Hello,

We are a small firm that builds harvesting machines to order for single strawberry growers. They can no longer find enough pickers. We need a driverless field robot that picks the ripe fruit from four beds in one pass, day and night, in sun and rain, and stands sand and wash-down. We expect to build three a year.

The planting is fixed. Beds are 1,219 mm apart, 200 to 300 mm high and 80 m long, with furrows 400 mm wide at the floor. Each bed has two rows 380 mm apart. Plants stand 330 mm apart in the row, staggered by half, with leaves up to 180 mm above the bed. Ripe berries are 26 to 48 mm across, average 25 g and hang 120 to 270 mm from the plant's centre. Count on two per plant. We want 4 m a minute along the beds, no bruised fruit, and unloading only at the headlands.

Headlands are 11 m deep. The ground slopes up to 8% and is soft when wet. Gates are 6.5 m wide, wires leave 6 m of height, and the culverts carry 16 t. Between fields it should do at least 0.7 m/s. It stays off public roads.

Power has to be on board: 400 V and no more than 36 kW, the size our dealers service, with 20 hours on one fill. It must stop for anyone who comes near or reaches in. Two people should be able to exchange a failed picking unit in the field without a crane.

Parts and labour must stay under $700,000 a machine. We have a welding and assembly hall with saws, lathes and mills. Nearby firms do castings, forgings, mouldings, sheet metal, 3D printing, tube bending, coating and circuit boards.

Regards

The designer's answer:

**Ten seconds for each plant**

Eight rows at 330 mm hold 24 plants per metre. At 4 m/min (67 mm/s), one picking head per row has 330 / 67 = 5 s for a plant; two have 9.9 s.

One berry takes about 2.0 s: 0.5 s down, 0.1 s to close, 0.5 s up, 0.3 s to turn it to the cup, 0.1 s to open and about 0.5 s to roll in. Two berries take 4 s. Gathering and freeing the leaves adds 1.3 s, looking round the plant 2 s, moving on 0.7 s and a share of emptying the cup 0.3 s. The sum is 8.3 s, so eight heads fail. Sixteen leave 1.6 s for acceleration, turning to each berry and waiting for neighbouring heads.

**Standing still on a moving machine**

Stopping for each set of plants would mean moving up to 16 t by 0.66 m every ten seconds. Doing that in 1.5 s takes 19 kN for acceleration alone, on top of slope and soft ground. Instead the machine rolls steadily, and four heads on each bed ride a carrier that slides back as fast as the machine advances.

The heads are staggered by 490 mm, close to one and a half plant spacings (495 mm), so all four meet their plants within 8 mm. Each row's two heads pick three neighbouring plants each and then jump ahead. This needs 1,320 mm of carrier travel; the bought belt actuator gives 1,524 mm. A loaded carrier is estimated at 120 kg, so its 600 N gives 5 m/s².

**Wheels between the beds**

Wheels in the outermost furrows would give a 4.88 m track and twice the bending moment in the cross members for the same central load. I put them 2,438 mm apart, astride the two middle beds, and let a light deck reach out over the outer ones. The 6.5 m gates spare us folding wings.

The bridge is two welded 200 x 200 x 12 mm S355 girders with cross beams between end housings. The deck, carriers and fruit are estimated at 2 t, or 4.9 kN at each of four jacks. Over the 5,720 mm wheelbase that bends a girder about 3 mm. The sills at 540 mm clear the tallest leaves, at 480 mm, by 60 mm.

**Reaching the next four beds**

The next set lies 4.88 m to the side. With front steering at 60°, the rear axle turns on a radius of 5.72 / tan 60° = 3.3 m and comes back 6.6 m over. So all four wheels steer ±90°, and the machine moves sideways.

- **Drive:** at 16 t, an 8% slope and 0.10 rolling resistance need 28.3 kN. Four hubs of 5.4 kNm at a tyre radius of 750 mm pull 28.8 kN. At 60°/s they travel at 0.785 m/s.
- **Steering:** at 13.6 t, shared equally, a tyre carries 33.4 kN. Turning it on the spot takes about 0.8 x 33.4 x 0.29 / √8 = 2.7 kNm, against 3.5 kNm rated.
- **Leg:** a fork round the tyre would put a second leg outboard, which would widen the housing and stand in the way of every wheel change, so one 150 x 250 x 16 mm leg stands inboard. With half the wheel load sideways, its top bends with 16.7 x 1.58 + 33.4 x 0.29 = 36 kNm, about 72 MPa.
- **Ring screws:** the same case puts 16.7 x 1.70 = 28 kNm on the ring and about 52 kN into the worst of its eight M16, which are tightened to 100 kN. Two 20 mm dowels take the steering torque.

Twelve legs a year do not repay a casting pattern. They are sawn from hollow section and welded to flame-cut plates, whose seats are milled afterwards so that welding distortion does not reach the bearings.

**A dark, dry room that follows the beds**

Sun would upset the cameras, so the deck is enclosed by aluminium panels and rubber skirts, and each head brings its own lights. Slotted aluminium profile keeps the overhang light and needs no welding: it is sawn, counterbored, drilled, tapped and screwed together.

Four 10 kN screw jacks give 400 mm of travel. Each hangs on a 100 mm link with spherical bearings, so weld errors and heat growth do not bend it. Acetal guides with 0.5 mm of play locate the deck instead. For beds of 200 to 300 mm the deck works 250 to 150 mm below its zero height, with the closed leaf ring 38 mm above the bed.

**A head that circles the plant**

Sixteen articulated arms would strain the price and still have to reach round the leaves. A bought rotary table over the plant, a 200 mm radial slide and a 300 mm lift reach every side with three plain motions. The claw works 105 to 305 mm from the plant's centre. Sealed modules keep sand out of the screws: 80 N on a 25 mm lead asks about 0.45 Nm at 1,440 rpm. Two stainless bows on a still column close round the leaf stalks while the head circles.

Six claws sit on a wheel that turns the berry to the cup, so the slide need not travel there. Separate actuators for six claws would be heavy. Two 3 mm stainless stars each carry one jaw of every claw, and a second motor turns one star against the other. The jaws open to 82 mm at the tips. At 105 mm radius, 0.3 Nm presses with 2.9 N, through soft silicone covers. A machine needs 192 covers, 576 a year, which justifies two simple press moulds.

Plates are laser-cut aluminium. The cup has a spout, an arm and a bore that widens downward; at 48 a year it is printed in nylon powder and sealed, without a moulding tool.

**Fruit down, not up**

Lifting fruit to a roof store would add transfers and drops. Tubs ride in the furrows on five belt conveyors. A furrow's centre is 609.5 − 190 = 419.5 mm from a plant row, and the cup at full reach stands 420 mm from the orbit axis. It lowers to about 10 mm above the tub's rim, and the first berries fall some 120 mm from its gate, onto foam.

There are 35 tubs of 4 kg. The three inner rows fill first, with 112 kg aboard. An 80 m bed run yields 97 kg.

**Power, leads and stopping**

While picking, the 48 V supply (15 kW), 24 V supply (4 kW), compressor (5.5 kW), chiller (2 kW), carriers (4 kW) and crawling wheels (1.9 kW) total 32.4 kW. That leaves 3.6 kW of the 36 kW generator for losses, steering corrections and the deck lift.

Leads run through lined holes in the cross beams, drop to the deck in slack loops and follow energy chains to the carriers. A slip ring passes each head's orbit. Four lidars, eight stop buttons, ten door locks and a radio stop open two safety channels that cut motor power and set the brakes.

**Building and servicing**

Weld and paint the bridge, then fit the plant, the corners and the wheels. Build the heads on a bench and hang them in the deck. Bring the deck under the bridge, pin the jacks, fit the guides, then add skins, masts and cables. A head hangs on two M8 screws with plug-in leads. Hinged end doors open to the plant.

**Check against the brief**

- Four beds and furrows: met; tyres are 290 mm wide. Leaf height: to be tested on uneven beds. The deck frame clears the leaves by about 30 mm, but the raised heads with open bows by only about 13 mm.
- Fruit distance and size: met, 105 to 305 mm and an 82 mm opening. Fruit nearer the crown, or more than about 30 mm below the bed's top, is left. How much of your ripe fruit hangs lower? To reach more of it, the lift must be telescopic: a longer one of the present kind would hang in the leaves, which it clears by only 14 mm. Toward the furrow, low fruit beyond about 200 mm is still left: the claw's motors and leads stand 135 mm further out and would strike the tubs, which begin 419.5 − 80 = 339.5 mm from the plant row.
- 4 m/min: to be tested; 8.3 s calculated of 9.9 s, before acceleration of the head's axes, turns to the berries and waits for neighbours. These must be added to the sum before release.
- Ripe fruit only, without a driver, day and night: to be tested with the machine's cameras and lights.
- No bruising: to be tested, above all the first drop into a tub and the drop of about 70 mm onto the cup's bare acetal gate, which needs a soft pad let in flush.
- Unloading only at headlands: met, 112 kg against 97 kg.
- Headland: met, 9.3 m over the lidars.
- Gate: met, 5.69 m over the hinges. Wires: met, 5.4 m.
- 16 t: met, 13.6 t.
- 0.7 m/s: met, 0.785 m/s. Slope: met on torque at 13.6 t and a rolling resistance of 0.10, with 24 kN needed of 28.8 kN; softer soil and grip in the wet to be tested.
- 400 V, 36 kW: met by the generator's size; whether losses, steering and deck lift stay within the 3.6 kW left while picking is to be tested. 20 hours: met, about 24 h from some 240 l in the nominal 250 l tank at an estimated 10 l/h.
- Sun, rain, sand and wash-down: to be tested. Stopping for people: to be tested; no safety rating is specified for the lidars yet. Outdoor scanners rated for protecting people must take over this task, on every side of the machine.
- Head exchange: to be tested; estimated at 24 kg.
- $700,000: not costed; quotes and working hours must be added up first. Bought modules, sawn and laser-cut parts and four like corners serve it.

These weak spots remain:

- The wheel wells' tubs are lifted out by hand through the arches. The scanners must keep all motors off while anyone reaches in there.
- A wheel holds one berry at a time.
- Neighbouring heads across a bed stand 620 mm apart, and each sweeps a radius of about 310 mm when drawn in, and its gate's air tube about 340 mm. They can touch even then, so the controls must interlock them.
- The end skirts drag over the plants. The side skirts brush the next beds. On 200 mm beds, both touch the ground. Over plants, both must end above the leaves to spare the fruit, and in the furrows clear of the ground; the cameras then need a test in low sun.
- The frame has no pivoting axle, so uneven ground loads the wheels unequally. The tyres' load rating needs confirming. Two opposite wheels may carry everything, 13.6 / 2 = 6.8 t each. That puts 2 x 52 = 104 kN into the worst ring screw, over its 100 kN, so the ring needs M20 screws; tyres, hubs, legs and steering must be proved for the same load.
- With profile tolerance, some of the jacks' crush sleeves may stand slightly proud; the bolt then clamps the sleeve alone. Each sleeve must be faced 0.2 mm shorter than its spine measures.
- The deck's earth thread has only 1.8 mm of aluminium beside it. M8 must replace its M12, which leaves 1.8 + 2 = 3.8 mm.
- Cut sheet edges need breaking by hand before painting.
- The bed sensors' leads cross a bed and sink to 480 mm, into the tallest leaves. They must be clipped up against the sills.

The model that follows doesn't contain these changes yet. The scanners, wheel loads, jack sleeves, earth bolt, skirts, cup gates, sensor leads, picking time and costs hold up its release. The lift can wait for your answer.

design.py (build123d, millimetres) builds the pieces and their assembly, and ends with product, the parts list, where each made piece names the folder of its shop programs. Part 1 of 6:

FILE: design.py
"""Driverless strawberry harvester: a steel bridge on four steered wheels, with sixteen picking heads in a lifting deck.

X runs across the beds, Y along the rows (the generator end is -Y), Z up from the furrow.
"""

import math
from collections import defaultdict

from build123d import *


# ---- Bridge and housings ----
LENGTH, WIDTH, ROOF, SILL = 9000, 2880, 2030, 540
END, SIDE = LENGTH / 2, WIDTH / 2
GIRDER, GIRDER_WALL, GIRDER_R = 200, 12, 20
SOFFIT, GIRDER_Z = ROOF - GIRDER, ROOF - GIRDER / 2
GIRDER_X, END_BEAM_Y = SIDE - GIRDER / 2, END - GIRDER / 2
SPLICE_Y = 6000 - END
CROSS_YS = (-3750, -3160, -2560, -2055, -1230, 0, 1230, 2055, 2560, 3160, 3750)
HARNESS_XS, HARNESS_D = range(-270, 271, 60), 40  # lined cable holes in the cross beams
SKIN, SEAM = 3, 2
POST, POST_WALL, POST_R, FLOOR = 100, 8, 12, 12
SKID, SKID_L = (30, 70, 3, 6), 590  # under the generator end's two short sills
BATTEN, BATTEN_WALL = 40, (6, 10)  # wall and corner radius
POST_X, POST_Y, BAY_Y = SIDE - SKIN - POST / 2, END - SKIN - POST / 2, 3750
BAY_MID, FLOOR_Z = (POST_Y + BAY_Y) / 2, SILL + POST + FLOOR
HOUSING_Y, ARCH_POST_Y = 1955, 1995
ARCH_R, NOTCH_W, NOTCH_Z = 820, 790, 1745
SHELF_X, SHELF_Y = 320, 2055  # shelf between the wheels
SKIN_ZS = (590, 980, 1370, 1760)
SKIN_XS = (-1200, -900, -600, -300, 0, 300, 600, 900, 1200)
STILE_ZS, STILE_SCREW = (760, 1060, 1360, 1660), 22
FRONT_SEAM, REAR_SEAM = -450, 760  # each in its housing's frame, where +Y points out of the machine
ROOF_W, ROOF_SCREW_X, ROOF_PITCH = 2660, 1290, 1230
AXLE_COVER, END_ROOF = 800, 1060
HATCH, HATCH_AT, HATCH_SCREW = 430, (700, -95), 195
END_COVER, END_COVER_AT = (510, 285), (-795, 1548)
SIDE_COVER, SIDE_COVER_AT = (260, 560), (4140, 1410)
COVER_T, COVER_INSET, DRIP_GROOVE = 40, 45, (110, 4.5, 3)
PANEL, PANEL_AT, PANEL_SCREW = (240, 145), (-135, 1455), (110, 62)
GRILLE, GRILLE_AT = (490, 520), (4080, 1120)
ISOLATOR_AT, SIDE_STOP_AT = (4300, 1280), (2080, 1310)
LATCH_ZS, LATCH_INSET, THUMB_SCREW = (690, 1745), 64, (140, -85)
FLAG_BARREL, FLAG_PIN, FLAG_KNUCKLES, FLAG_INSET, POST_LEAF, DOOR_LEAF, WELD_ROOM = 12, 6, 21, 2, 30, 12, 8  # the end doors' hinges
STAY_ROOT, STAY_TIP, STAY_Z, STAY_EYE, STAY_POST_D = (1100, END - 75), (255, END - 60), 1759, 12, 40  # the end doors' stays
DOOR_RIB, DOOR_RIB_L, DOOR_RIB_ZS = (30, 30, 4, 6), 1500, (675, 1765)
RIB_SCREW_XS, LATCH_BAR, LATCH_BAR_Z = range(-875, 876, 350), (45, 800, 10), 1260
LATCH_BAR_SCREWS = [(s * 15, z) for s in (-1, 1) for z in (-310, 0, 310)]
STOP_X, ROW_SENSOR_X, STOP_DROP, STOP_SCREW, POD_T, POD_BEND = 1160, -180, 60, 20, 4, 4
RING_X, RING_Z, RING_SCREW = 1010, 1920, 40
CAMERA_Z, CAMERA_SCREW, EYE_X = 1900, 62, -400
LIDAR_AT, LIDAR_SLOPE, LIDAR_FOLD = (1555, 1870), 27, 66
LIDAR_SCREWS, LIDAR_SEAT = ((1320, 1870), (1390, 1870)), 66
# Plant behind the skins: (width, depth, height) and the place on the floor
GENERATOR, GENERATOR_X = (1560, 700, 1000), 480
TANK, TANK_X = (720, 620, 560), -890
CONTROL_CABINET, CONTROL_X = (1100, 600, 1080), -690
DRIVE_CABINET, DRIVE_X = (700, 600, 1080), 310
COMPRESSOR, COMPRESSOR_X = (420, 650, 900), 1070
BATTERY, BATTERY_Y = (600, 700, 500), 3280
CHILLER, RECEIVER, SHELF_UNIT_Y = (600, 620, 760), (600, 500, 1000), 2520
FOOT, FOOT_T, FOOT_Y = 40, 8, 200
FRONT_EARTH, REAR_EARTH, EARTH_BOSS = -415, 760, 20
EXHAUST_AT, EXHAUST_D, EXHAUST_WALL, EXHAUST_BOLT, EXHAUST_FLANGE, EXHAUST_TOP = (300, -150), 60, 1.5, 45, 8, ROOF + 45
UPSTAND, UPSTAND_WALL, UPSTAND_H, FLAP_PIVOT, FLAP_OPEN = 90, 3, 12, (-42, 6.5), 60
EXCHANGER, EXCHANGER_AT = (400, 110, 700), (250, 320)  # on the control cabinet's back
DUCT, DUCT_Z, DUCT_SCREW = (590, 750), 515, (280, 360)

# ---- Masts ----
MAST, MAST_WALL, MAST_R, MAST_X, MAST_Y, MAST_TOP = 90, 6, 10, 1300, 4400, 4630
STUB, STUB_WALL, STUB_H, STUB_ZS = 76, (10, 14), 320, (90, 165, 240)
MAST_UNIT_Z, RADIO_Z, MAST_UNIT_SCREW = 4340, 2490, 30
GNSS_PLATE, GNSS_SCREW = (320, 170), 100

# ---- Wheel corners: the origin lies on the steering axis at the floor, +X outward ----
TRACK, AXLE_Y, TYRE_R, TYRE_W = 2438, 2860, 750, 290
BEAD_R, RIM_R, RIM_W = 533.5, 568, 280  # 42 inch bead seat
DISH_RS, DISH_RISE, VALVE_AT = (160, 430, 545), 42, (500, 76)
LUGS, LUG_H = 30, 24
STUDS, STUD_R, HUB_NOSE = 9, 120.65, 190  # nine M16 on a 9.5 inch circle
FACING, DOWEL = 2, 20  # stock that is milled off each seat
CLAMP_HOLE, CLAMP_SINK = 9, (16, 8)  # for the screws that hold a plate while it is faced
PAD, PAD_T = (560, 740), 25 - FACING
SLEW_TOP, SLEW_H, SLEW_BOLT_R, RING_BOLT_R = SOFFIT - PAD_T, 110, 195, 125
BLOCK_T, CROWN_T, CROWN_W, CROWN_XS = 80 - 2 * FACING, 40 - FACING, 400, (-395, 155)
CROWN_Z = SLEW_TOP - SLEW_H - BLOCK_T - CROWN_T
LEG, LEG_WALL, LEG_R, LEG_X, LEG_FOOT = (150, 250), 16, 28, -290, 930
HUB_PLATE_T, SPINDLE_PILOT, SPINDLE_BOLT_R = 50 - FACING, 200, 130
HUB_PLATE_X = LEG_X + LEG[0] / 2

# ---- Deck ----
CELL, SLOT, SLOT_LIP, SLOT_DEEP = 40, 8.2, 4.3, 12.2  # 40 series profile, slot 8
DECK_W, BAY, DECK_TOP, DECK_LOW, SKIRT_LOW = 5640, 1155, 1630, 670, 240
DECK_L = 3 * BAY + 6 * CELL
DECK_IN_X, DECK_IN_Y, BEAM_Y = DECK_W / 2 - CELL, DECK_L / 2 - CELL, BAY / 2 + CELL
BEAM_LOW = DECK_TOP - 4 * CELL
LID_T, PANEL_T, SHEET_IN, SHEET_PLAY = 5, 1.5, 9, 3
HINGE_Z, HINGE_T, HINGE_W, HINGE_SCREW, HINGE_INSET = 1547, 12, 70, (22, 23), 60
DOOR_TOP, DOOR_GAP = 1544, 4
DOOR_H, END_BAY = DOOR_TOP - DECK_LOW, 2 * DECK_IN_X / 5
SIDE_DOOR, END_DOOR = BAY - 2 * DOOR_GAP, END_BAY - 2 * DOOR_GAP
SKIRT_DROP, SKIRT_R, SKIRT_TUCK = 60, 450, 36  # it hangs straight, then curves inward by this angle
SKIRT_T, SKIRT_FOLD, SKIRT_FLANGE, SKIRT_SCREW_INSET, STRIP = 2, 4, 15, 100, (26, 4)
LOCK_Z, LOCK_SCREW, AJAR = 940, 25, 6  # the doors behind the wheels open until they meet the housing
SPINE_X, SPINE_YS = 1075, (-1850, 950)
HEAD_SINK, HEAD_SEAT = 15, 12.5  # a frame screw's head passes the slot's lips and bears on the core
SCUPPER, SCUPPER_YS = 12, range(-450, 451, 300)  # each lid drains outward through the side rail
GUIDE_H, GUIDE_ARM_T, GUIDE_PAD_T, GUIDE_BLOCK, GUIDE_PLAY, GUIDE_ARM_YS = 110, 20, 12, (60, 40), 0.5, (1700, 1800)
TIE_X = SHELF_X + POST / 2 + GUIDE_PLAY + GUIDE_PAD_T + GUIDE_ARM_T + CELL / 2
CLAMP_PLATE_T, NUT_PLATE_T, TIE_ROD_L, WASHER_T = 8, 12, 315, 9
JACK_X, JACK_Y, JACK, PIN_Z, PIN, JACK_LINK = 1170, 712, 90, 1980, 25, 100
CRUSH_HOLE, CRUSH_BORE, CRUSH_NIP, BOOT_T, BOOT_GRIP = 18, 12.5, 0.2, 12, 0.3
JACK_BOLTS, JACK_PLATE_T, LUG_T, EYE, KEEPER_R = (28, 40), 10, 15, 44, 25
JACK_HEAD, JACK_HEAD_ZS = (62, 104), (1630, 1730)  # its width at the foot and at the top
SHROUD_W, SHROUD_DEEP, SHROUD_T, SHROUD_R, SHROUD_ZS = 190, 118, 8, 12, (1757, 2028)
GAUGE_AT, GAUGE_D, GAUGE_ROD, GAUGE_TOP, GAUGE_L = (1320, 690), 40, 16, 1715, 500
DECK_RANGE = (-325, 75)
BED = TRACK / 2
CARRIER_XS = tuple(k * BED for k in (-1.5, -0.5, 0.5, 1.5))
AXIS_L, AXIS_H, STROKE, SADDLE_L, SADDLE_H, AXIS_FOOT = 3050, 80, 1524, 1060, 35, 55
CARRIER_L, CARRIER_LOW = 1860, BEAM_LOW - AXIS_H - SADDLE_H - 2 * CELL
ROW, HEAD_PITCH = 190, 490
HEADS = range(1, 17)
# Energy chain of a carrier, with +X toward its shelf and -Y toward its junction box
TOW_Y, TOW_SCREW, TOW_XS, TOW_Z, TOW_BRACKET = -430, 25, (112, 364), 1440, (60, 40, 44)
CHAIN_SHELF_XS, CHAIN_SHELF_YS, CHAIN_SHELF_Z, CHAIN_SHELF_BOLT = (88, 423), (-1230, 660), 1390, 390
# Buckets ride in the furrows, below the leaves
FURROW_XS = tuple(k * BED for k in range(-2, 3))
BUCKET, BUCKET_YS = (160, 486, 110), tuple(k * HEAD_PITCH for k in range(-3, 4))
CONVEYOR_Z, CONVEYOR_H, CONVEYOR_L, BELT_W, BELT_T, DRUM_D, CONVEYOR_SCREW = 345, 40, 3470, 150, 1.5, 28, (85, 1705)
OUTFEED_L, OUTFEED_Y, STRAP_YS = 2500, 3120, (2200, 3600)
HANGER_POST_ZS, STIRRUP_Y, PORT_W, PORT_TOP = (720, 1600), 1745, 210, 520
TRAY_YS, TRAY_SCREWS = (1610, 2110), ((1630, 68), (1710, 68))
MONITOR_X = 2600

HANGER_T, HANGER_R, HANGER_H, HANGER_HALF, HANGER_BOLT, HANGER_LIP = 5, 8, 115, 135, 158, 190
GUARD_R, GUARD_D, GUARD_WALL, GUARD_ARC, GUARD_SCREW = 250, 25, 3, 170, 55
CHAIN_R, CHAIN_LINKS, CHAIN_STEP, CHAIN_FLOOR = 212, 15, 8, 5
COMPUTER_AT, COMPUTER_SCREW = (-75, 57), 25
ORBIT_CASE, ORBIT_H, ORBIT_PILOT, ORBIT_SCREW, CAP_D, CAP_TOP = 130, 50, 110, 54, 70, 75
SERVO_X, SERVO_SOCKET, AIR_WAY = 108, (65, 170), (0, -17)
TURNTABLE_D, TURNTABLE_DROP, TURNTABLE_BOLT, STILL_D = 100, 32, 38, 44
PLATE, THICK_PLATE, LEAD_WINDOW_X = 10, 12, -78
BASE_Z = -TURNTABLE_DROP - PLATE
NEMA, NEMA_PILOT, MOTOR, MOTOR_L, ENCODER_L, BRAKE_L = 42, 22, 57, 56, 18, 26  # NEMA 17 and NEMA 23
REACH, LIFT, OVERRUN, CUP_STROKE = 200, 300, 1, 175
CARRIAGE_L, CARRIAGE_W, CARRIAGE_SCREW, END_CAP = 70, 56, (16, 22), 12
REACH_AT, REACH_SECTION, REACH_CARRIAGE_T, REACH_SCREW_XS = (45, -52), (60, 58), 20, (70, 270)
LIFT_AT, LIFT_SECTION, LIFT_CARRIAGE_T, LIFT_FLANGE_T, LIFT_FLANGE_SCREW = (170, 68), (56, 40), 16, 8, 37
PICKER_TOP = BASE_Z - REACH_SECTION[1] - REACH_CARRIAGE_T
PICKER_Z = PICKER_TOP - THICK_PLATE
LIFT_Z = PICKER_Z - OVERRUN - CARRIAGE_L / 2
LEAD_CHAIN, ANCHOR = 18, (26, 18)  # the picker's two energy chains, and their end brackets
WHEEL_X, WHEEL_Z, TABLE_MOTOR, TABLE_SCREW, TABLE_PILOT = 105, -320, 52, (26, -24), 20
BRACKET_T, BRACKET_HALF = 8, 36
CLAWS, CLAW_SWING, CLAW_TIP, STAR_T, STAR_GAP, STAR_HUB, STAR_SCREW_R = 6, 32, 122, 3, 0.5, 27, 16
CLAW_SHAFT, CLAW_SPIGOT, CLAW_FLAT = 14, 8, 3.2
TANG_AT, TANG_LEAN, TANG_L, TANG_W, SCOOP_AXIS, JAW_COVER_W, JAW_GAP = (17, 94), 8, 18, 3.5, -16, 38, 1
COLUMN_D, COLUMN_L, COLUMN_THREAD, SPIGOT_D, SPIGOT_L, SHANK = 26, 360, 24, 20, 60, 22
GRIPPER_H, FINGER_Y, FINGER_T, FINGER_L, FINGER_SCREW, GATHER_SWING = 75, 16, 16, 46, 35, 80
FINGER_Z = -TURNTABLE_DROP - COLUMN_L - GRIPPER_H
BOW_RS, BOW_T, BOW_BEND, BOW_W, BOW_DROP = (58, 70), 3, 4, 20, 205
CUP_AT, CUP_H, CUP_MOUTH, CUP_OUTLET, CUP_WALL, CUP_ARM = (194, -145, -475), 65, 116, 126, 2.5, 16
CUP_SLIDE_AT, CUP_SLEEVE, CUP_SCREW_Z = (214, -53), 37, -175
SPOUT_X, SPOUT_YS, SPOUT_SLOPE, SPOUT_LIP = -122, (-40, 19), 25, 102
GATE_ARM, GATE_BEARING, GATE_SEAT, GATE_SCREW, GATE_T = 92, 240, 20, 17, 5
EYE_AT, EYE_STUD, LAMP_AT, BOX_X = (-142, 25), 25, (-137, 100), -236
LAMP, LAMP_SCREW, BOARD_T = (50, 80), 35, 1.6
BOX, BOX_SCREW, BOX_LEDGE = (108, 148, 54), (48.5, 68.5), 32
GASKET_T, GASKET_GAP = 2, 1.6  # free and squeezed
FIN_GAPS, FIN_GAP, FIN_H = range(-42, 43, 14), 10.5, 12
DRIVER, DRIVER_SCREW, BOX_GLAND = (84, 120), (36, 54), 25
SOCKETS = {"supply": (22, 53.5), "link": (-36, -30), "sensor": (-36, 38), "brake": (-24, -54), "light 1": (-14, -54), "light 2": (-5, -54),
           "camera 1": (-36, -10), "camera 2": (-36, 4), "reach": (36, -37.5), "lift": (36, -12.5), "index": (36, 12.5), "claw": (36, 37.5)}

# ---- Materials and finishes ----
STEEL, STAINLESS = "structural steel S355", "stainless steel 304"
SHEET_STEEL, ALU, SHEET_ALU, PROFILE_ALU = "mild steel S235", "aluminium 6061-T6", "aluminium 5052-H32", "aluminium 6063-T6"
CREAM, WHITE, BLACK, SILVER, CLOTH = "#f0e6c4 paint", "#e6edf5 paint", "black plastic", "anodised aluminium", "#1c2026 rubber"

UP, DOWN, EAST, WEST, NORTH, SOUTH = (0, 0, 1), (0, 0, -1), (1, 0, 0), (-1, 0, 0), (0, 1, 0), (0, -1, 0)
BOTH = (-1, 1)
CUT = Mode.SUBTRACT
PIECES = {}


def made(name, material, finish, **more):
    """Lists a piece that the shop makes."""
    PIECES[name] = {"folder": name.lower().replace(" ", "_"), "material": material, "finish": finish, **more}
    return lambda function: function


def bought(name, sold_as, finish, grams, *threads, **more):
    """Lists a piece that is bought."""
    PIECES[name] = {"bought": sold_as, "finish": finish, "grams": grams, **more}
    if threads:
        PIECES[name]["threads"] = sum(threads, [])
    return lambda function: function


# ---- Patterns and features ----
def corners(a, b):
    return [(s * a, t * b) for s in BOTH for t in BOTH]


def pair(a, b):
    return [(a, b), (-a, -b)]


def shifted(points, by):
    return [(u + by[0], v + by[1]) for u, v in points]


def polar(radius, degrees):
    return radius * math.cos(math.radians(degrees)), radius * math.sin(math.radians(degrees))


def circle_of(radius, count, start=0):
    return [polar(radius, start + 360 * k / count) for k in range(count)]


def spot(axis, along, point):
    """The point at a distance along an axis, with its other two coordinates in the order x, y, z."""
    return {"X": (along, *point), "Y": (point[0], along, point[1]), "Z": (*point, along)}[axis]


def thread(d, axis, span, points=((0, 0),), male=False, pitch=None):
    pitch = pitch or {3: 0.5, 4: 0.7, 5: 0.8, 6: 1, 8: 1.25, 10: 1.5, 12: 1.75, 16: 2}[d]
    return [{"male": male, "d": d, "pitch": pitch, "from": spot(axis, span[0], p), "to": spot(axis, span[1], p)} for p in points]


def block(xs, ys, zs, mode=Mode.ADD):
    """A box. Each span is (from, to), or one size about the origin."""
    spans = [s if isinstance(s, tuple) else (-s / 2, s / 2) for s in (xs, ys, zs)]
    with Locations(tuple((a + b) / 2 for a, b in spans)):
        Box(*(abs(b - a) for a, b in spans), mode=mode)


def boss(d, axis, span, points=((0, 0),), mode=Mode.ADD):
    """Cylinders along an axis."""
    turn = {"X": (0, 90, 0), "Y": (90, 0, 0), "Z": (0, 0, 0)}[axis]
    with Locations([spot(axis, sum(span) / 2, p) for p in points]):
        Cylinder(d / 2, abs(span[1] - span[0]), rotation=turn, mode=mode)


def holes(d, axis, span, points=((0, 0),)):
    boss(d, axis, span, points, CUT)


def clamp_holes(thickness, face, points):
    """Opened out with a twist drill from the face that is milled, which is z = 0 or the top."""
    (sink, depth), way = CLAMP_SINK, 1 if face else -1
    holes(sink, "Z", (face - way * depth, face), points)
    with Locations([Plane((x, y, face - way * depth), z_dir=(0, 0, way)) for x, y in points]):
        CounterSinkHole(CLAMP_HOLE / 2, sink / 2, thickness, 118)


def pierce(d, points=((0, 0),)):
    """Round holes in a sketch."""
    with Locations(list(points)):
        Circle(d / 2, mode=CUT)


def patch(xs, ys, radius=0, mode=Mode.ADD):
    """A rectangle in a sketch, by its spans."""
    (x0, x1), (y0, y1) = (sorted(s) if isinstance(s, tuple) else (-s / 2, s / 2) for s in (xs, ys))
    with Locations(((x0 + x1) / 2, (y0 + y1) / 2)):
        RectangleRounded(x1 - x0, y1 - y0, radius, mode=mode) if radius else Rectangle(x1 - x0, y1 - y0, mode=mode)


def window(width, height, radius, *points):
    with Locations(list(points)):
        RectangleRounded(width, height, radius, mode=CUT)


def openings(width, height, radius, *points):
    """Windows through a skin."""
    with BuildSketch() as face:
        with Locations(list(points)):
            RectangleRounded(width, height, radius)
    extrude(face.sketch, SKIN, mode=CUT)


def outline(*points, mode=Mode.ADD):
    """A polygon in a sketch, always wound anticlockwise."""
    area = sum(a[0] * b[1] - a[1] * b[0] for a, b in zip(points, points[1:] + points[:1]))
    Polygon(*(points if area > 0 else points[::-1]), align=None, mode=mode)


def turned(*points):
    """Revolves a profile of (radius, z) about Z."""
    with BuildSketch(Plane.XZ) as profile:
        outline(*points)
    revolve(profile.sketch, Axis.Z)


def box_tube(plane, width, height, wall, radius, span):
    with BuildSketch(plane.offset(span[0])) as section:
        RectangleRounded(width, height, radius)
        RectangleRounded(width - 2 * wall, height - 2 * wall, radius - wall, mode=CUT)
    extrude(section.sketch, span[1] - span[0])


def slotted_section(across, high):
    """A 40 series profile of so many cells: a slot in each outer face of a cell, and an M8 core hole in each cell."""
    us, vs = ([CELL * (k - (n - 1) / 2) for k in range(n)] for n in (across, high))
    half = [(SLOT / 2, 1), (SLOT / 2, -SLOT_LIP), (10, -SLOT_LIP), (10, -7), (4.8, -SLOT_DEEP)]
    mouths = [Location((u, s * high * CELL / 2), 90 - 90 * s) for u in us for s in BOTH]
    mouths += [Location((s * across * CELL / 2, v), -90 * s) for v in vs for s in BOTH]
    with BuildSketch() as section:
        RectangleRounded(across * CELL, high * CELL, 3)
        with Locations(mouths):
            outline(*half, *[(-u, v) for u, v in reversed(half)], mode=CUT)
        pierce(6.8, [(u, v) for u in us for v in vs])
        window(6, 6, 1, *corners(across * CELL / 2 - 5, high * CELL / 2 - 5))
        for u in us[1:]:
            window(15, high * CELL - 8, 2, (u - CELL / 2, 0))
        for v in vs[1:]:
            window(across * CELL - 8, 15, 2, (0, v - CELL / 2))
    return section.sketch


def slotted_bar(across, high, length, tapped=(), far=None):
    """A length of profile along X about the origin; the core holes named are tapped M8 at both ends, unless those at -X are named too."""
    extrude(Plane.YZ.offset(-length / 2) * slotted_section(across, high), length)
    for s, cores in zip(BOTH, (far or tapped, tapped)) if tapped else ():
        holes(8, "X", (s * length / 2, s * (length / 2 - 24)), cores)


def frame_holes(axis, side, points):
    """Holes for M8 across one cell of a profile, counterbored from one side down to its core."""
    holes(9, axis, (-CELL / 2, CELL / 2), points)
    holes(HEAD_SINK, axis, (side * (CELL / 2 - HEAD_SEAT), side * CELL / 2), points)


def folded_section(points, thickness, radius):
    """The edge view of a bent sheet whose middle runs through the points."""
    with BuildSketch() as section:
        with BuildLine():
            FilletPolyline(*points, radius=radius + thickness / 2)
        trace(line_width=thickness)
    return section.sketch


# ---- Standard parts ----
# Threads go in with a medium-strength locking compound that is safe for plastics; earth bolts and thumb screws go in dry.
# M16 screws are of class 10.9 and tightened to 100 kN; the M8 screws of the deck's frame are tightened to 10 kN.
SCREW_KINDS = {"Cap screw": "ISO4762", "Button screw": "ISO7380", "Bolt": "ISO4017"}
CAP_HEADS = {3: (5.5, 2.5), 4: (7, 3), 5: (8.5, 4), 6: (10, 5), 8: (13, 6), 12: (18, 10), 16: (24, 14)}
BUTTON_HEADS = {5: (9.5, 2.75, 3), 6: (10.5, 3.3, 4), 8: (14, 4.4, 5)}
BOLT_HEADS = {8: (13, 5.3), 10: (16, 6.4), 12: (18, 7.5)}
CLINCH_HOLE, CLINCH_BODY = {5: 6.4, 6: 8.7}, {5: (8.7, 2), 6: (11, 4)}


def hexagon(flats, span, mode=Mode.ADD):
    with BuildSketch(Plane.XY.offset(span[0])) as face:
        RegularPolygon(flats / 2, 6, major_radius=False)
    extrude(face.sketch, span[1] - span[0], mode=mode)


def make_cap_screw(d, length):
    head, key = CAP_HEADS[d]
    with BuildPart() as screw:
        turned((0, -length), (d / 2, -length), (d / 2, 0), (head / 2, 0), (head / 2, d), (0, d))
        hexagon(key, (d / 2, d), CUT)
    return screw.part


def make_button_screw(d, length):
    head, high, key = BUTTON_HEADS[d]
    with BuildPart() as screw:
        turned((0, -length), (d / 2, -length), (d / 2, 0), (head / 2, 0), (0.45 * head, 0.4 * high), (0.25 * head, high), (0, high))
        hexagon(key, (high / 3, high), CUT)
    return screw.part


def make_bolt(d, length):
    flats, high = BOLT_HEADS[d]
    with BuildPart() as bolt:
        boss(d, "Z", (-length, 0))
        hexagon(flats, (0, high))
    return bolt.part


def make_clinch_nut(d):
    body, high = CLINCH_BODY[d]
    with BuildPart() as nut:
        boss(body, "Z", (0, high))
        boss(CLINCH_HOLE[d], "Z", (-0.9, 0))
        holes(d, "Z", (-0.9, high))
    return nut.part


def grommet(bore, hole, wall, lip):
    r, rim = hole / 2, hole / 2 + 1.5 * lip
    with BuildPart() as ring:
        turned((bore / 2, -lip), (rim, -lip), (rim, 0), (r, 0), (r, wall), (rim, wall), (rim, wall + lip), (bore / 2, wall + lip))
    return ring.part


PIECES["Wheel nut"] = {"bought": "ISO4032 M16"}


def make_wheel_nut():
    with BuildPart() as nut:
        hexagon(24, (0, 14.8))
        holes(16, "Z", (0, 14.8))
    return nut.part


PIECES["Tie rod"] = {"bought": f"ROD M8x{TIE_ROD_L}", "finish": "stainless steel"}
PIECES["Tie rod nut"] = {"bought": "ISO4032 M8", "finish": "stainless steel"}


def make_tie_rod():
    with BuildPart() as rod:
        boss(8, "Z", (-TIE_ROD_L, 0))
    return rod.part


def make_tie_rod_nut():
    with BuildPart() as nut:
        hexagon(13, (0, 6.8))
        holes(8, "Z", (0, 6.8))
    return nut.part


def make_dowel(length):
    with BuildPart() as pin:
        boss(DOWEL, "Z", (0, length))
    return pin.part


@made("Heavy washer", ALU, SILVER)
def make_heavy_washer():
    with BuildPart() as washer:  # it bridges a slot and both its lips
        turned((4.5, 0), (15, 0), (15, WASHER_T), (4.5, WASHER_T))
    return washer.part


@bought("Toothed washer", "stainless serrated lock washer DIN 6798 A 13", "stainless steel", 1.5)
def make_toothed_washer():
    with BuildPart() as washer:
        turned((6.5, 0), (10.25, 0), (10.25, 1), (6.5, 1))
    return washer.part


@bought("Thumb screw", "stainless knurled thumb screw M6 x 50", "stainless steel", 40, thread(6, "Z", (0, -50), male=True))
def make_thumb_screw():
    with BuildPart() as screw:
        turned((0, -50), (3, -50), (3, 0), (8, 0), (8, 6), (16, 6), (16, 12), (0, 12))
    return screw.part


@bought("Lock nut", "panel lock nut M30 x 1.5", BLACK, 8, thread(30, "Z", (0, 7), pitch=1.5))
def make_lock_nut():
    with BuildPart() as nut:
        hexagon(38, (0, 7))
        holes(30, "Z", (0, 7))
    return nut.part


def nut_strip(length, points):
    with BuildPart() as nut:
        with BuildSketch(Plane.YZ):
            outline((-8, 0), (8, 0), (8, -3.5), (4.5, -7), (-4.5, -7), (-8, -3.5))
        extrude(amount=length / 2, both=True)
        holes(8, "Z", (-7, 0), points)
    return nut.part


NUT_BAR_HOLES = pair(HANGER_BOLT, 0)


@bought("Slot nut", "T-slot nut M8, slot 8", "zinc steel", 13, thread(8, "Z", (0, -7)))
def make_slot_nut():
    return nut_strip(22, [(0, 0)])


@bought("Nut bar", "T-slot nut bar 2 x M8, slot 8", "zinc steel", 270, thread(8, "Z", (0, -7), NUT_BAR_HOLES))
def make_nut_bar():
    return nut_strip(2 * HANGER_BOLT + 20, NUT_BAR_HOLES)


@bought("Stay pivot", "stainless shoulder screw 12 x 12.4, M10", "stainless steel", 32, thread(10, "Z", (0, -11), male=True))
def make_stay_pivot():
    shoulder = STAY_EYE + 0.4
    with BuildPart() as screw:
        turned((0, -11), (5, -11), (5, 0), (5.98, 0), (5.98, shoulder), (9, shoulder), (9, shoulder + 8), (0, shoulder + 8))
        hexagon(6, (shoulder + 3, shoulder + 8), CUT)
    return screw.part


# ---- Bridge ----
ACROSS_Y = Plane((0, 0, 0), (0, 0, 1), NORTH)
MID_ROOF_SCREWS = [(s * ROOF_SCREW_X, y) for s in BOTH for y in (-560, 0, 560)]
AXLE_COVER_SCREWS = corners(ROOF_SCREW_X, 340)
END_ROOF_SCREWS = [(s * ROOF_SCREW_X, y) for s in BOTH for y in (-470, 0, 470)]
END_ROOF_Y = AXLE_Y + (AXLE_COVER + END_ROOF) / 2
ROOFING = (("Mid roof", ROOF_PITCH / 2, MID_ROOF_SCREWS, SKIN), ("Mid roof", 1.5 * ROOF_PITCH, MID_ROOF_SCREWS, SKIN),
           ("Axle cover", AXLE_Y, AXLE_COVER_SCREWS, FLOOR), ("End roof", END_ROOF_Y, END_ROOF_SCREWS, SKIN))
RING_SCREWS = [(s * RING_X + t * RING_SCREW, RING_Z + 6) for s in BOTH for t in BOTH]
CAMERA_SCREWS = [(s * CAMERA_SCREW, CAMERA_Z) for s in BOTH]


def girder(end):
    """From the butt weld to one mitred corner; the saw takes 6 m, so each side is in two lengths"""
    half, span = GIRDER / 2, sorted((SPLICE_Y, end * END))
    with BuildPart() as length:
        box_tube(ACROSS_Y, GIRDER, GIRDER, GIRDER_WALL, GIRDER_R, span)
        with BuildSketch():
            outline((half, end * END), (-half, end * END), (-half, end * (END - GIRDER)))
        extrude(amount=GIRDER, both=True, mode=CUT)
        roof = [(x - GIRDER_X, s * (at + y)) for _, at, screws, _ in ROOFING for x, y in screws if x > 0 for s in BOTH]
        holes(8, "Z", (0, half), [(x, y) for x, y in roof if span[0] < y < span[1]])
    return length.part


@made("Long girder", STEEL, CREAM)
def make_long_girder():
    return girder(-1)


@made("Short girder", STEEL, CREAM)
def make_short_girder():
    return girder(1)


@made("End beam", STEEL, CREAM)
def make_end_beam():
    half = GIRDER / 2
    with BuildPart() as beam:
        box_tube(Plane.YZ, GIRDER, GIRDER, GIRDER_WALL, GIRDER_R, (-SIDE, SIDE))
        with BuildSketch():  # mitres
            for s in BOTH:
                outline((s * SIDE, half), (s * SIDE, -half), (s * (SIDE - GIRDER), -half))
        extrude(amount=GIRDER, both=True, mode=CUT)
        holes(12, "Y", (0, half), shifted(RING_SCREWS, (0, -GIRDER_Z)))
        holes(6, "Y", (0, half), shifted(CAMERA_SCREWS + [(s * x, z) for x, z in LIDAR_SCREWS for s in BOTH], (0, -GIRDER_Z)))
        holes(8, "Y", (-half, 0), pair(CELL / 2, CELL / 2))  # junction box
    return beam.part


@made("Cross beam", STEEL, CREAM)
def make_cross_beam():
    with BuildPart() as beam:
        box_tube(Plane.YZ, GIRDER, GIRDER, GIRDER_WALL, GIRDER_R, (GIRDER - SIDE, SIDE - GIRDER))
        holes(HARNESS_D, "Y", (-GIRDER, GIRDER), [(x, 0) for x in HARNESS_XS])
    return beam.part


@bought("Cable liner", "PVC conduit 40 x 2, 210 long", "light grey plastic", 70, material="PVC")
def make_cable_liner():
    span = (-GIRDER / 2 - 5, GIRDER / 2 + 5)
    with BuildPart() as liner:
        boss(HARNESS_D - 0.2, "Y", span)
        holes(HARNESS_D - 4, "Y", span)
    return liner.part


PAD_EDGE = SIDE - SKIN - TRACK / 2
PAD_SCREWS = [(s * 300, PAD_T / 2) for s in BOTH]
SLEW_BOLTS, SLEW_DOWELS, PAD_CLAMPS = circle_of(SLEW_BOLT_R, 8, 22.5), pair(0, SLEW_BOLT_R), shifted(corners(130, 130), (-170, 0))


@made("Slew pad", STEEL, CREAM)
def make_slew_pad():
    with BuildPart() as pad:
        with BuildSketch():
            patch((PAD_EDGE - PAD[0], PAD_EDGE), PAD[1], 15)
            pierce(80, [(-30, 0)])  # cable way
        extrude(amount=PAD_T)
        holes(16, "Z", (0, PAD_T), SLEW_BOLTS)
        holes(DOWEL, "Z", (0, PAD_T), SLEW_DOWELS)
        clamp_holes(PAD_T, 0, PAD_CLAMPS)
        holes(6, "X", (PAD_EDGE - 16, PAD_EDGE), PAD_SCREWS)
    return pad.part


SHROUD_X, SHROUD_HOLE = SIDE - GIRDER - JACK_X, 74


@made("Jack bracket", SHEET_STEEL, CREAM)
def make_jack_bracket():
    """A channel that lies with its back, z = 0, on the girder. It carries a jack's lugs and hangs down round its ram; the upper pin is at y = 0."""
    t, (low, top), wall = SHROUD_T, (z - PIN_Z for z in SHROUD_ZS), (SHROUD_W - SHROUD_T) / 2
    with BuildPart() as bracket:
        section = folded_section([(-wall, SHROUD_DEEP), (-wall, t / 2), (wall, t / 2), (wall, SHROUD_DEEP)], t, SHROUD_R)
        extrude(Plane.XZ.offset(-low) * section, top - low, NORTH)
        with BuildSketch(Plane.YZ):
            outline((low, SHROUD_DEEP - 40), (low, SHROUD_DEEP), (low + 60, SHROUD_DEEP))
        extrude(amount=SHROUD_W, both=True, mode=CUT)
        holes(SHROUD_HOLE, "X", (-SHROUD_W, SHROUD_W), [(0, SHROUD_X)])  # for the pin
    return bracket.part


@made("Jack lug", STEEL, CREAM)
def make_jack_lug():
    root = SHROUD_X - SHROUD_T
    with BuildPart() as lug:
        with BuildSketch() as face:
            outline((-45, -50), (root, -50), (root, 30), (-45, 30))
            fillet(face.vertices().group_by(Axis.X)[0], 30)
        extrude(amount=LUG_T)
        holes(PIN, "Z", (0, LUG_T))
        holes(8, "Z", (0, LUG_T), [(-KEEPER_R, 0)])
    return lug.part


# ---- Cages of the end housings ----
SILL_HALF = POST_X - POST / 2
POD_XS = (-STOP_X, STOP_X, ROW_SENSOR_X)


@made("Cage post", STEEL, CREAM)
def make_cage_post():
    with BuildPart() as post:
        box_tube(Plane.XY, POST, POST, POST_WALL, POST_R, (0, SOFFIT - SILL))
        for axis in "XY":
            holes(6, axis, (0, POST), [(0, z - SILL) for z in SKIN_ZS])
    return post.part


@made("Long sill", STEEL, CREAM)
def make_long_sill():
    with BuildPart() as sill:
        box_tube(Plane.YZ, POST, POST, POST_WALL, POST_R, (-SILL_HALF, SILL_HALF))
        holes(6, "Y", (0, POST), [(x, 0) for x in SKIN_XS])
        holes(6, "Z", (-POST, 0), [(x + s * STOP_SCREW, 0) for x in POD_XS for s in BOTH])
    return sill.part


@made("Short sill", STEEL, CREAM)
def make_short_sill():
    half = (POST_Y - BAY_Y - POST) / 2
    with BuildPart() as sill:
        box_tube(ACROSS_Y, POST, POST, POST_WALL, POST_R, (-half, half))
        holes(6, "X", (0, POST))
    return sill.part


@made("Sill skid", STEEL, CREAM)
def make_sill_skid():
    with BuildPart() as bar:
        box_tube(ACROSS_Y, *SKID, (-SKID_L / 2, SKID_L / 2))
    return bar.part


@made("Header", STEEL, CREAM)
def make_header():
    with BuildPart() as header:
        box_tube(Plane.YZ, BATTEN, BATTEN, *BATTEN_WALL, (-SILL_HALF, SILL_HALF))
        holes(6, "Y", (0, BATTEN), [(x, 0) for x in SKIN_XS])
    return header.part


STILE_SCREWS = [(s * STILE_SCREW, z) for s in BOTH for z in STILE_ZS]


@made("Seam post", STEEL, CREAM)
def make_seam_post():
    with BuildPart() as post:
        box_tube(Plane.XY, 2 * BATTEN, BATTEN, *BATTEN_WALL, (0, SOFFIT - BATTEN - SILL - POST))
        holes(6, "Y", (0, BATTEN), shifted(STILE_SCREWS, (0, -SILL - POST)))
    return post.part


@made("Arch post", STEEL, CREAM)
def make_arch_post():
    with BuildPart() as post:
        box_tube(Plane.XY, BATTEN, 1.5 * BATTEN, *BATTEN_WALL, (0, SOFFIT - SILL))
        holes(6, "X", (0, BATTEN), [(0, z - SILL) for z in SKIN_ZS])
    return post.part


@made("Shelf rail", STEEL, CREAM)
def make_shelf_rail():
    with BuildPart() as rail:
        box_tube(ACROSS_Y, POST, POST, POST_WALL, POST_R, (0, BAY_Y - SHELF_Y))
        holes(16, "Z", (0, POST), [(0, y + s * FOOT_Y - SHELF_Y + POST / 2) for y in (BATTERY_Y, SHELF_UNIT_Y) for s in BOTH])  # room for the bolts' tips
        holes(8, "Z", (-POST, 0), [(0, y - SHELF_Y + POST / 2) for y in STRAP_YS])
    return rail.part


@made("Shelf post", STEEL, CREAM)
def make_shelf_post():
    with BuildPart() as post:
        box_tube(Plane.XY, POST, POST, POST_WALL, POST_R, (0, SOFFIT - SILL - POST))
        holes(9, "Y", (0, POST), [(0, 60)])  # vent
    return post.part


def feet(size):
    return corners((size[0] + FOOT) / 2, FOOT_Y)


FRONT_PLANT = (("Generator", GENERATOR, GENERATOR_X), ("Fuel tank", TANK, TANK_X))
REAR_PLANT = (("Control cabinet", CONTROL_CABINET, CONTROL_X), ("Drive cabinet", DRIVE_CABINET, DRIVE_X), ("Compressor", COMPRESSOR, COMPRESSOR_X))


def bay_floor(plant, earth):
    with BuildPart() as floor:
        with BuildSketch():
            patch(2 * SILL_HALF - 10, POST_Y - BAY_Y - 20, 10)
            window(100, 200, 10, *[(s * SILL_HALF, POST_Y - BAY_MID) for s in BOTH])  # cable ways
        extrude(amount=FLOOR)
        holes(12, "Z", (0, FLOOR), [p for _, size, x in plant for p in shifted(feet(size), (x, 0))] + [(earth, FOOT_Y)])
    return floor.part


@made("Front floor", SHEET_STEEL, CREAM)
def make_front_floor():
    return bay_floor(FRONT_PLANT, FRONT_EARTH)


@made("Rear floor", SHEET_STEEL, CREAM)
def make_rear_floor():
    return bay_floor(REAR_PLANT, REAR_EARTH)


@made("Shelf", SHEET_STEEL, CREAM)
def make_shelf():
    with BuildPart() as shelf:
        with BuildSketch():
            patch(2 * SHELF_X + 50, (SHELF_Y + 70 - AXLE_Y, BAY_Y - 70 - AXLE_Y), 10)
        extrude(amount=FLOOR)
        holes(12, "Z", (0, FLOOR), [p for y in (BATTERY_Y, SHELF_UNIT_Y) for p in shifted(feet(BATTERY), (0, y - AXLE_Y))])
    return shelf.part


# ---- Plant ----
def skid(size):
    """The base of a bought unit, with its four bolt holes."""
    block(size[0] + 2 * FOOT, 2 * FOOT_Y + 80, (0, FOOT_T))
    holes(13.5, "Z", (0, FOOT_T), feet(size))


def cabinet(size, doors, louvres=0):
    w, d, h = size
    with BuildPart() as unit:
        skid(size)
        block(w, (-d / 2, d / 2 - 20), (FOOT_T, h))
        for left in (w * (k / doors - 0.5) for k in range(doors)):
            block((left + 8, left + w / doors - 8), (d / 2 - 20, d / 2), (30, h - 10))
            block((left + 30, left + 55), (d / 2, d / 2 + 15), (h / 2 - 70, h / 2 + 70))  # handle
        for k in range(louvres):  # they face the open wheel bay
            block(w / 2, (-d / 2, 12 - d / 2), (80 + 30 * k, 95 + 30 * k), CUT)
        boss(34, "Z", (h, h + 20), [(x, 0) for x in HARNESS_XS if abs(x) < w / 2 - 20])  # glands
    return unit.part


EXHAUST_BOLTS, DUCT_SCREWS = pair(EXHAUST_BOLT, 0), shifted(corners(*DUCT_SCREW), (0, DUCT_Z))
EXHAUST_L = EXHAUST_TOP - FLOOR_Z - GENERATOR[2] - EXHAUST_FLANGE


@bought("Generator", "diesel generator set 400 V 36 kW with 63 A breaker, earth leakage trip, radiator, spark-arresting silencer with drain, and rubber mounts", "dark grey paint", 900000,
        thread(8, "Z", (GENERATOR[2], GENERATOR[2] - 15), shifted(EXHAUST_BOLTS, EXHAUST_AT)), thread(6, "X", (GENERATOR[0] / 2, GENERATOR[0] / 2 - 15), DUCT_SCREWS))
def make_generator():
    w, d, h = GENERATOR
    with BuildPart() as unit:
        skid(GENERATOR)
        block(w, d - 140, (FOOT_T, 130))
        block((w / 2 - 170, w / 2), d - 60, (130, h - 100))  # radiator
        boss(480, "X", (w / 2 - 270, w / 2 - 170), [(0, 520)])  # fan shroud
        block((-170, w / 2 - 270), 400, (130, 650))  # engine
        block((-140, w / 2 - 320), 240, (650, 790))
        boss(440, "X", (-w / 2 + 40, -170), [(0, 345)])  # alternator
        block((-w / 2 + 80, -400), 320, (500, 760))  # terminal box
        boss(190, "X", (-200, 400), [(-150, h - 140)])  # silencer
        boss(170, "Y", (-100, 280), [(-220, 720)])  # air filter
        boss(EXHAUST_D, "Z", (h - 100, h), [EXHAUST_AT])  # outlet and its flange
        boss(2 * EXHAUST_BOLT + 24, "Z", (h - 15, h), [EXHAUST_AT])
        holes(EXHAUST_D - 6, "Z", (h - 140, h), [EXHAUST_AT])
        holes(8, "Z", (h - 15, h), shifted(EXHAUST_BOLTS, EXHAUST_AT))
        holes(6, "X", (w / 2 - 15, w / 2), DUCT_SCREWS)
    return unit.part


@made("Exhaust flange", STAINLESS, "stainless steel")
def make_exhaust_flange():
    with BuildPart() as flange:
        with BuildSketch():
            Circle(EXHAUST_BOLT + 14)
            pierce(EXHAUST_D - 6)
            pierce(9, EXHAUST_BOLTS)
        extrude(amount=EXHAUST_FLANGE)
    return flange.part


@made("Exhaust pipe", STAINLESS, "stainless steel")
def make_exhaust_pipe():
    with BuildPart() as pipe:  # it ends over the roof, away from crop and tyres
        boss(EXHAUST_D, "Z", (0, EXHAUST_L))
        holes(EXHAUST_D - 2 * EXHAUST_WALL, "Z", (0, EXHAUST_L))
    return pipe.part


@made("Roof upstand", SHEET_STEEL, CREAM)
def make_roof_upstand():
    with BuildPart() as ring:  # it keeps the roof's water out of the exhaust's hole
        boss(UPSTAND, "Z", (0, UPSTAND_H))
        holes(UPSTAND - 2 * UPSTAND_WALL, "Z", (0, UPSTAND_H))
    return ring.part


@bought("Storm collar", "stainless clamp-on storm collar for 60 mm exhaust pipe", "stainless steel", 150)
def make_storm_collar():
    r, rim = EXHAUST_D / 2, UPSTAND / 2 + 14
    with BuildPart() as collar:  # its rim reaches down over the upstand
        turned((r, -13), (r + 1.5, -13), (r + 1.5, -20), (rim, -24), (rim, -35), (rim - 1.5, -35), (rim - 1.5, -25.3), (r, -21.3))
    return collar.part


RAIN_CAP = "stainless clamp-on rain cap with hinged flap for 60 mm exhaust pipe"


@bought("Rain cap band", RAIN_CAP, "stainless steel", 50)
def make_rain_cap_band():
    x, z = FLAP_PIVOT
    with BuildPart() as band:
        boss(EXHAUST_D + 4, "Z", (-12, 0))
        for s in BOTH:  # fork
            block((x - 7, x + 7), (s * 4.1, s * 6.1), (-12, z + 5))
            block((x, 0), (s * 4.1, s * 6.1), (-12, -1))
        holes(EXHAUST_D, "Z", (-12, 0))
        boss(5, "Y", (-6.1, 6.1), [FLAP_PIVOT])
        with Locations(Pos(x, 0, z) * Rot(0, -FLAP_OPEN, 0)):  # stop
            block((-16, -9), 12.2, (-9, -5))
    return band.part


@bought("Rain flap", RAIN_CAP, "stainless steel", 85)
def make_rain_flap():
    x, z = FLAP_PIVOT
    with BuildPart() as flap:  # the gas lifts it, and it falls shut when the diesel stops
        boss(EXHAUST_D + 8, "Z", (0, z - 5))
        block((x - 16, 10), 8, (z - 5, z + 5))
        holes(5.1, "Y", (-4, 4), [FLAP_PIVOT])
    return flap.part


@bought("Radiator duct", "canvas radiator duct 590 x 750 with steel flange and foam rim", "dark grey plastic", 3200)
def make_radiator_duct():
    (w, h), face = DUCT, GENERATOR[0] / 2
    with BuildPart() as duct:  # all of the fan's air leaves by the grille; fresh air comes from the wheel bays
        for inset, start, mode in ((0, face, Mode.ADD), (2, face + 3, CUT), (25, face, CUT)):
            block((start, SIDE - SKIN - GENERATOR_X), w - 2 * inset, (DUCT_Z - h / 2 + inset, DUCT_Z + h / 2 - inset), mode)
        holes(6.6, "X", (face, face + 3), DUCT_SCREWS)
    return duct.part


@bought("Fuel tank", "aluminium diesel tank 250 l with filler, vent and sender", "aluminium", 32000)
def make_fuel_tank():
    w, d, h = TANK
    with BuildPart() as tank:
        block(w, d, (FOOT_T, h))
        fillet(tank.edges().filter_by(Axis.X), 50)
        skid(TANK)
        boss(70, "Z", (h, h + 230), [(90, 200)])
        boss(95, "Z", (h + 230, h + 260), [(90, 200)])
    return tank.part


# The cabinet makes 900 W; with water at 20 C its exchanger keeps the air inside at about 30 C.
@bought("Control cabinet", "outdoor control cabinet IP55 with air-to-water heat exchanger 100 W/K and its fan, navigation computer, safety controller, mode key, "
        "48 V 15 kW supply with two safety contactors and 52 V brake chopper, 24 V 4 kW supply and branch breakers", "light grey paint", 345000)
def make_control_cabinet():
    (w, d, h), (x, z), back = EXCHANGER, EXCHANGER_AT, -CONTROL_CABINET[1] / 2
    with BuildPart() as unit:
        add(cabinet(CONTROL_CABINET, 1))
        block((x - w / 2, x + w / 2), (back - d, back), (z, z + h))
        boss(30, "Y", (back - d - 25, back - d), shifted(pair(30, 0), (x, z + h - 70)))  # hose tails
    return unit.part

@bought("Drive cabinet", "water-cooled outdoor drive cabinet IP55, 400 V 63 A with lockable main switch, breakers, contactors and sixteen servo drives", "light grey paint", 290000)
def make_drive_cabinet():
    w, d, h = DRIVE_CABINET
    with BuildPart() as unit:
        add(cabinet(DRIVE_CABINET, 1))
        boss(70, "Y", (d / 2, d / 2 + 30), [(w / 4, h - 250)])  # main switch
    return unit.part


@bought("Compressor", "screw compressor 400 V 5.5 kW 8 bar with dryer", "#28508c paint", 190000)
def make_compressor():
    return cabinet(COMPRESSOR, 1, 8)


@bought("Battery", "AGM battery box 24 V 400 Ah with fuse and charger", "dark grey paint", 270000)
def make_battery():
    w, d, h = BATTERY
    with BuildPart() as box:
        skid(BATTERY)
        block(w, d, (FOOT_T, h - 30))
        block(w - 16, d - 16, (h - 30, h))  # lid
        boss(34, "Z", (h, h + 20), [(x, 0) for x in HARNESS_XS])  # glands
    return box.part


@bought("Chiller", "water chiller for both cabinets, 400 V 2 kW, 5 kW of cooling, with pump and fan", "light grey paint", 120000)
def make_chiller():
    return cabinet(CHILLER, 1, 8)


@bought("Air receiver", "upright air receiver 150 l 11 bar with safety valve and dump valve", "#28508c paint", 75000)
def make_air_receiver():
    with BuildPart() as vessel:
        boss(RECEIVER[1], "Z", (80, RECEIVER[2] - 30))
        fillet(vessel.edges().filter_by(GeomType.CIRCLE), 130)
        boss(300, "Z", (FOOT_T, 120))
        boss(40, "Z", (RECEIVER[2] - 30, RECEIVER[2]))
        skid(RECEIVER)
    return vessel.part


@bought("Earth boss", "weld-on earthing boss M12 with a tinned face", "zinc steel", 95, thread(12, "Z", (EARTH_BOSS, 2)), material=SHEET_STEEL)
def make_earth_boss():
    with BuildPart() as stud:  # its face is masked from the paint
        boss(30, "Z", (0, EARTH_BOSS))
        holes(12, "Z", (2, EARTH_BOSS))
    return stud.part


@bought("Earth lug", "tinned copper earth lug 35 mm2 for M12", "zinc steel", 30)
def make_earth_lug():
    with BuildPart() as lug:
        block(24, (-22, 13), (0, 4))
        boss(12, "Y", (-42, -20), [(0, 6.5)])
        holes(13, "Z", (0, 4))
    return lug.part


# ---- Skins: drawn flat, with the height above the furrow as y ----
SIDE_SCREWS = [(y, z) for y in (ARCH_POST_Y, BAY_Y, POST_Y) for z in SKIN_ZS] + [(BAY_MID, SILL + POST / 2), *shifted(PAD_SCREWS, (AXLE_Y, SLEW_TOP))]
GRILLE_SCREWS = corners(GRILLE[0] / 2 + 12, GRILLE[1] / 2 + 12)
COVER_SCREWS = corners(SIDE_COVER[0] / 2 - COVER_INSET, SIDE_COVER[1] / 2 - COVER_INSET)
THUMB_SCREWS = [(s * THUMB_SCREW[0], THUMB_SCREW[1]) for s in BOTH]
FLAG_X, FLAG_Y, FLAG_Z, FLAG_L = SIDE - FLAG_INSET, END - FLAG_INSET, (SILL + SOFFIT) / 2, SOFFIT - SILL


def end_screws(seam, side):
    """The screws of the fixed sheet on one side of the seam."""
    rows = [(x, z) for x in SKIN_XS for z in (SILL + POST / 2, SOFFIT - BATTEN / 2) if side * (x - seam) > 0]
    return rows + [(side * POST_X, z) for z in SKIN_ZS] + [(seam + side * STILE_SCREW, z) for z in STILE_ZS]


@made("Side skin", SHEET_STEEL, CREAM)
def make_side_skin():
    with BuildPart() as skin:
        with BuildSketch():
            patch((HOUSING_Y, END - SKIN - 0.5), (SILL, SOFFIT + 4))
            pierce(2 * ARCH_R, [(AXLE_Y, TYRE_R)])
            patch((AXLE_Y - ARCH_R, AXLE_Y + ARCH_R), (0, TYRE_R), mode=CUT)
            patch((AXLE_Y - NOTCH_W / 2, AXLE_Y + NOTCH_W / 2), (TYRE_R, NOTCH_Z), 10, CUT)
            pierce(7, SIDE_SCREWS)
            pierce(30.5, [SIDE_STOP_AT])
        extrude(amount=SKIN)
    return skin.part


@made("Service skin", SHEET_STEEL, CREAM)
def make_service_skin():
    with BuildPart() as skin:
        add(make_side_skin())
        openings(SIDE_COVER[0] - 130, SIDE_COVER[1] - 130, 15, SIDE_COVER_AT)
        holes(30.5, "Z", (0, SKIN), [ISOLATOR_AT])
        holes(CLINCH_HOLE[5], "Z", (0, SKIN), shifted(COVER_SCREWS, SIDE_COVER_AT))
    return skin.part


@made("Hinge skin", SHEET_STEEL, CREAM)
def make_hinge_skin():
    with BuildPart() as skin:  # it ends short of the door's hinge
        add(make_side_skin())
        block((FLAG_Y - POST_LEAF - WELD_ROOM, END), (0, ROOF), (0, SKIN), CUT)
    return skin.part


@made("Radiator skin", SHEET_STEEL, CREAM)
def make_radiator_skin():
    with BuildPart() as skin:
        add(make_hinge_skin())
        openings(*GRILLE, 10, GRILLE_AT)
        holes(5.5, "Z", (0, SKIN), shifted(GRILLE_SCREWS, GRILLE_AT))
    return skin.part


def end_skin(seam, side, door=False):
    with BuildPart() as skin:
        with BuildSketch():
            patch((seam + side * SEAM, side * (FLAG_X - DOOR_LEAF if door else SIDE)), (SILL, SOFFIT + 4))
            if door:
                pierce(30.5, [(seam + side * LATCH_INSET, z) for z in LATCH_ZS])
                pierce(7, shifted(LATCH_BAR_SCREWS, (seam + side * LATCH_INSET, LATCH_BAR_Z)))
            else:
                pierce(7, end_screws(seam, side))
        extrude(amount=SKIN)
    return skin.part


@made("Generator skin", SHEET_STEEL, CREAM)
def make_generator_skin():
    with BuildPart() as skin:
        add(end_skin(FRONT_SEAM, 1, door=True))
        openings(PANEL[0] - 38, PANEL[1] - 38, 2, PANEL_AT)
        holes(CLINCH_HOLE[5], "Z", (0, SKIN), shifted(corners(*PANEL_SCREW), PANEL_AT))
    return skin.part


@made("Tank skin", SHEET_STEEL, CREAM)
def make_tank_skin():
    with BuildPart() as skin:
        add(end_skin(FRONT_SEAM, -1))
        openings(END_COVER[0] - 130, END_COVER[1] - 145, 15, END_COVER_AT)
        holes(CLINCH_HOLE[6], "Z", (0, SKIN), shifted(THUMB_SCREWS, END_COVER_AT))
    return skin.part


RIB_SCREWS = [((REAR_SEAM - POST_X) / 2 + x, z) for x in RIB_SCREW_XS for z in DOOR_RIB_ZS]


@made("Cabinet skin", SHEET_STEEL, CREAM)
def make_cabinet_skin():
    with BuildPart() as skin:
        add(end_skin(REAR_SEAM, -1, door=True))
        holes(6, "Z", (0, SKIN), RIB_SCREWS)
    return skin.part


@made("Compressor skin", SHEET_STEEL, CREAM)
def make_compressor_skin():
    return end_skin(REAR_SEAM, 1)


@made("Grille", STAINLESS, "stainless steel")
def make_grille():
    with BuildPart() as grille:
        with BuildSketch():
            RectangleRounded(GRILLE[0] + 46, GRILLE[1] + 46, 8)
            with GridLocations(162, 17, 3, 30):
                Rectangle(157, 13.5, mode=CUT)
            pierce(CLINCH_HOLE[5], GRILLE_SCREWS)
        extrude(amount=SKIN)
    return grille.part


@made("Grille frame", SHEET_STEEL, CREAM)
def make_grille_frame():
    with BuildPart() as frame:
        with BuildSketch():
            RectangleRounded(GRILLE[0] + 50, GRILLE[1] + 50, 4)
            window(*GRILLE, 10, (0, 0))
            pierce(5.5, GRILLE_SCREWS)
        extrude(amount=SKIN)
    return frame.part


def service_cover(size, screws):
    with BuildPart() as cover:
        with BuildSketch():
            RectangleRounded(*size, 25)
        extrude(amount=COVER_T)
        with BuildSketch():  # hollow back
            RectangleRounded(size[0] - 60, size[1] - 145, 20)
        extrude(amount=COVER_T - 12, mode=CUT)
        holes(6.6, "Z", (0, COVER_T), screws)
    return cover.part


@made("Filler cover", "HDPE", "white plastic")
def make_filler_cover():
    y, width, depth = DRIP_GROOVE
    with BuildPart() as cover:
        add(service_cover(END_COVER, THUMB_SCREWS))
        block(END_COVER[0], (y - width / 2, y + width / 2), (COVER_T - depth, COVER_T), CUT)
    return cover.part


@made("Side cover", "HDPE", "white plastic")
def make_side_cover():
    return service_cover(SIDE_COVER, COVER_SCREWS)


def roof_plate(length, thickness, screws):
    with BuildPart() as plate:
        with BuildSketch():
            RectangleRounded(ROOF_W, length - 2 * SEAM, 6)
            pierce(max(9, 0.75 * thickness), screws)
        extrude(amount=thickness)
    return plate.part


HATCHES = [(s * HATCH_AT[0], HATCH_AT[1]) for s in BOTH]
HATCH_SCREWS = [p for at in HATCHES for p in shifted(corners(HATCH_SCREW, HATCH_SCREW), at)]
ROOF_GLANDS, GLAND_D = [(s * 1180, 470) for s in BOTH], 60
ROOF_EXHAUST = (GENERATOR_X + EXHAUST_AT[0], BAY_MID + EXHAUST_AT[1] - END_ROOF_Y)


@made("Mid roof", SHEET_STEEL, CREAM)
def make_mid_roof():
    with BuildPart() as roof:
        add(roof_plate(ROOF_PITCH, SKIN, MID_ROOF_SCREWS))
        openings(HATCH - 70, HATCH - 70, 20, *HATCHES)
        holes(CLINCH_HOLE[6], "Z", (0, SKIN), HATCH_SCREWS)
    return roof.part


@made("Axle cover", SHEET_ALU, CREAM)
def make_axle_cover():
    return roof_plate(AXLE_COVER, FLOOR, AXLE_COVER_SCREWS)


@made("End roof", SHEET_STEEL, CREAM)
def make_end_roof():
    with BuildPart() as roof:
        add(roof_plate(END_ROOF, SKIN, END_ROOF_SCREWS))
        holes(GLAND_D, "Z", (0, SKIN), ROOF_GLANDS)
    return roof.part


@made("Generator roof", SHEET_STEEL, CREAM)
def make_generator_roof():
    with BuildPart() as roof:
        add(make_end_roof())
        holes(UPSTAND - 2 * UPSTAND_WALL, "Z", (0, SKIN), [ROOF_EXHAUST])
    return roof.part


@bought("Roof grommet", "membrane grommet for a 60 mm hole", "black rubber", 12, material="rubber EPDM")
def make_roof_grommet():
    return grommet(44, GLAND_D, SKIN, 2)  # the membrane that closes round the leads is left out


@made("Roof hatch", SHEET_ALU, CREAM)
def make_roof_hatch():
    with BuildPart() as hatch:
        with BuildSketch():
            RectangleRounded(HATCH, HATCH, 15)
            pierce(7, corners(HATCH_SCREW, HATCH_SCREW))
        extrude(amount=6)
    return hatch.part


# ---- Fittings of the housings ----
@bought("Generator panel", "generator control panel 24 V 5 W with display, IP65", BLACK, 900)
def make_generator_panel():
    with BuildPart() as panel:
        block(*PANEL, (0, 6))
        block(PANEL[0] - 42, PANEL[1] - 42, (-35, 0))
        block((-95, 45), 100, (4, 6), CUT)  # screen
        boss(16, "Z", (6, 9), [(80, y) for y in (-35, 0, 35)])
        holes(5.5, "Z", (0, 6), corners(*PANEL_SCREW))
    return panel.part


PANEL_STUD = thread(30, "Z", (0, -18), male=True, pitch=1.5)


@bought("Stop button", "lit two-channel emergency stop button 24 V, IP67, 30 mm mount", "#e8dc96 plastic", 220, PANEL_STUD)
def make_stop_button():
    with BuildPart() as button:
        turned((0, -18), (15, -18), (15, 0), (34, 0), (40, 10), (40, 40), (30, 72), (14, 78), (14, 86), (21, 86), (21, 96), (14, 102), (0, 102))
    return button.part
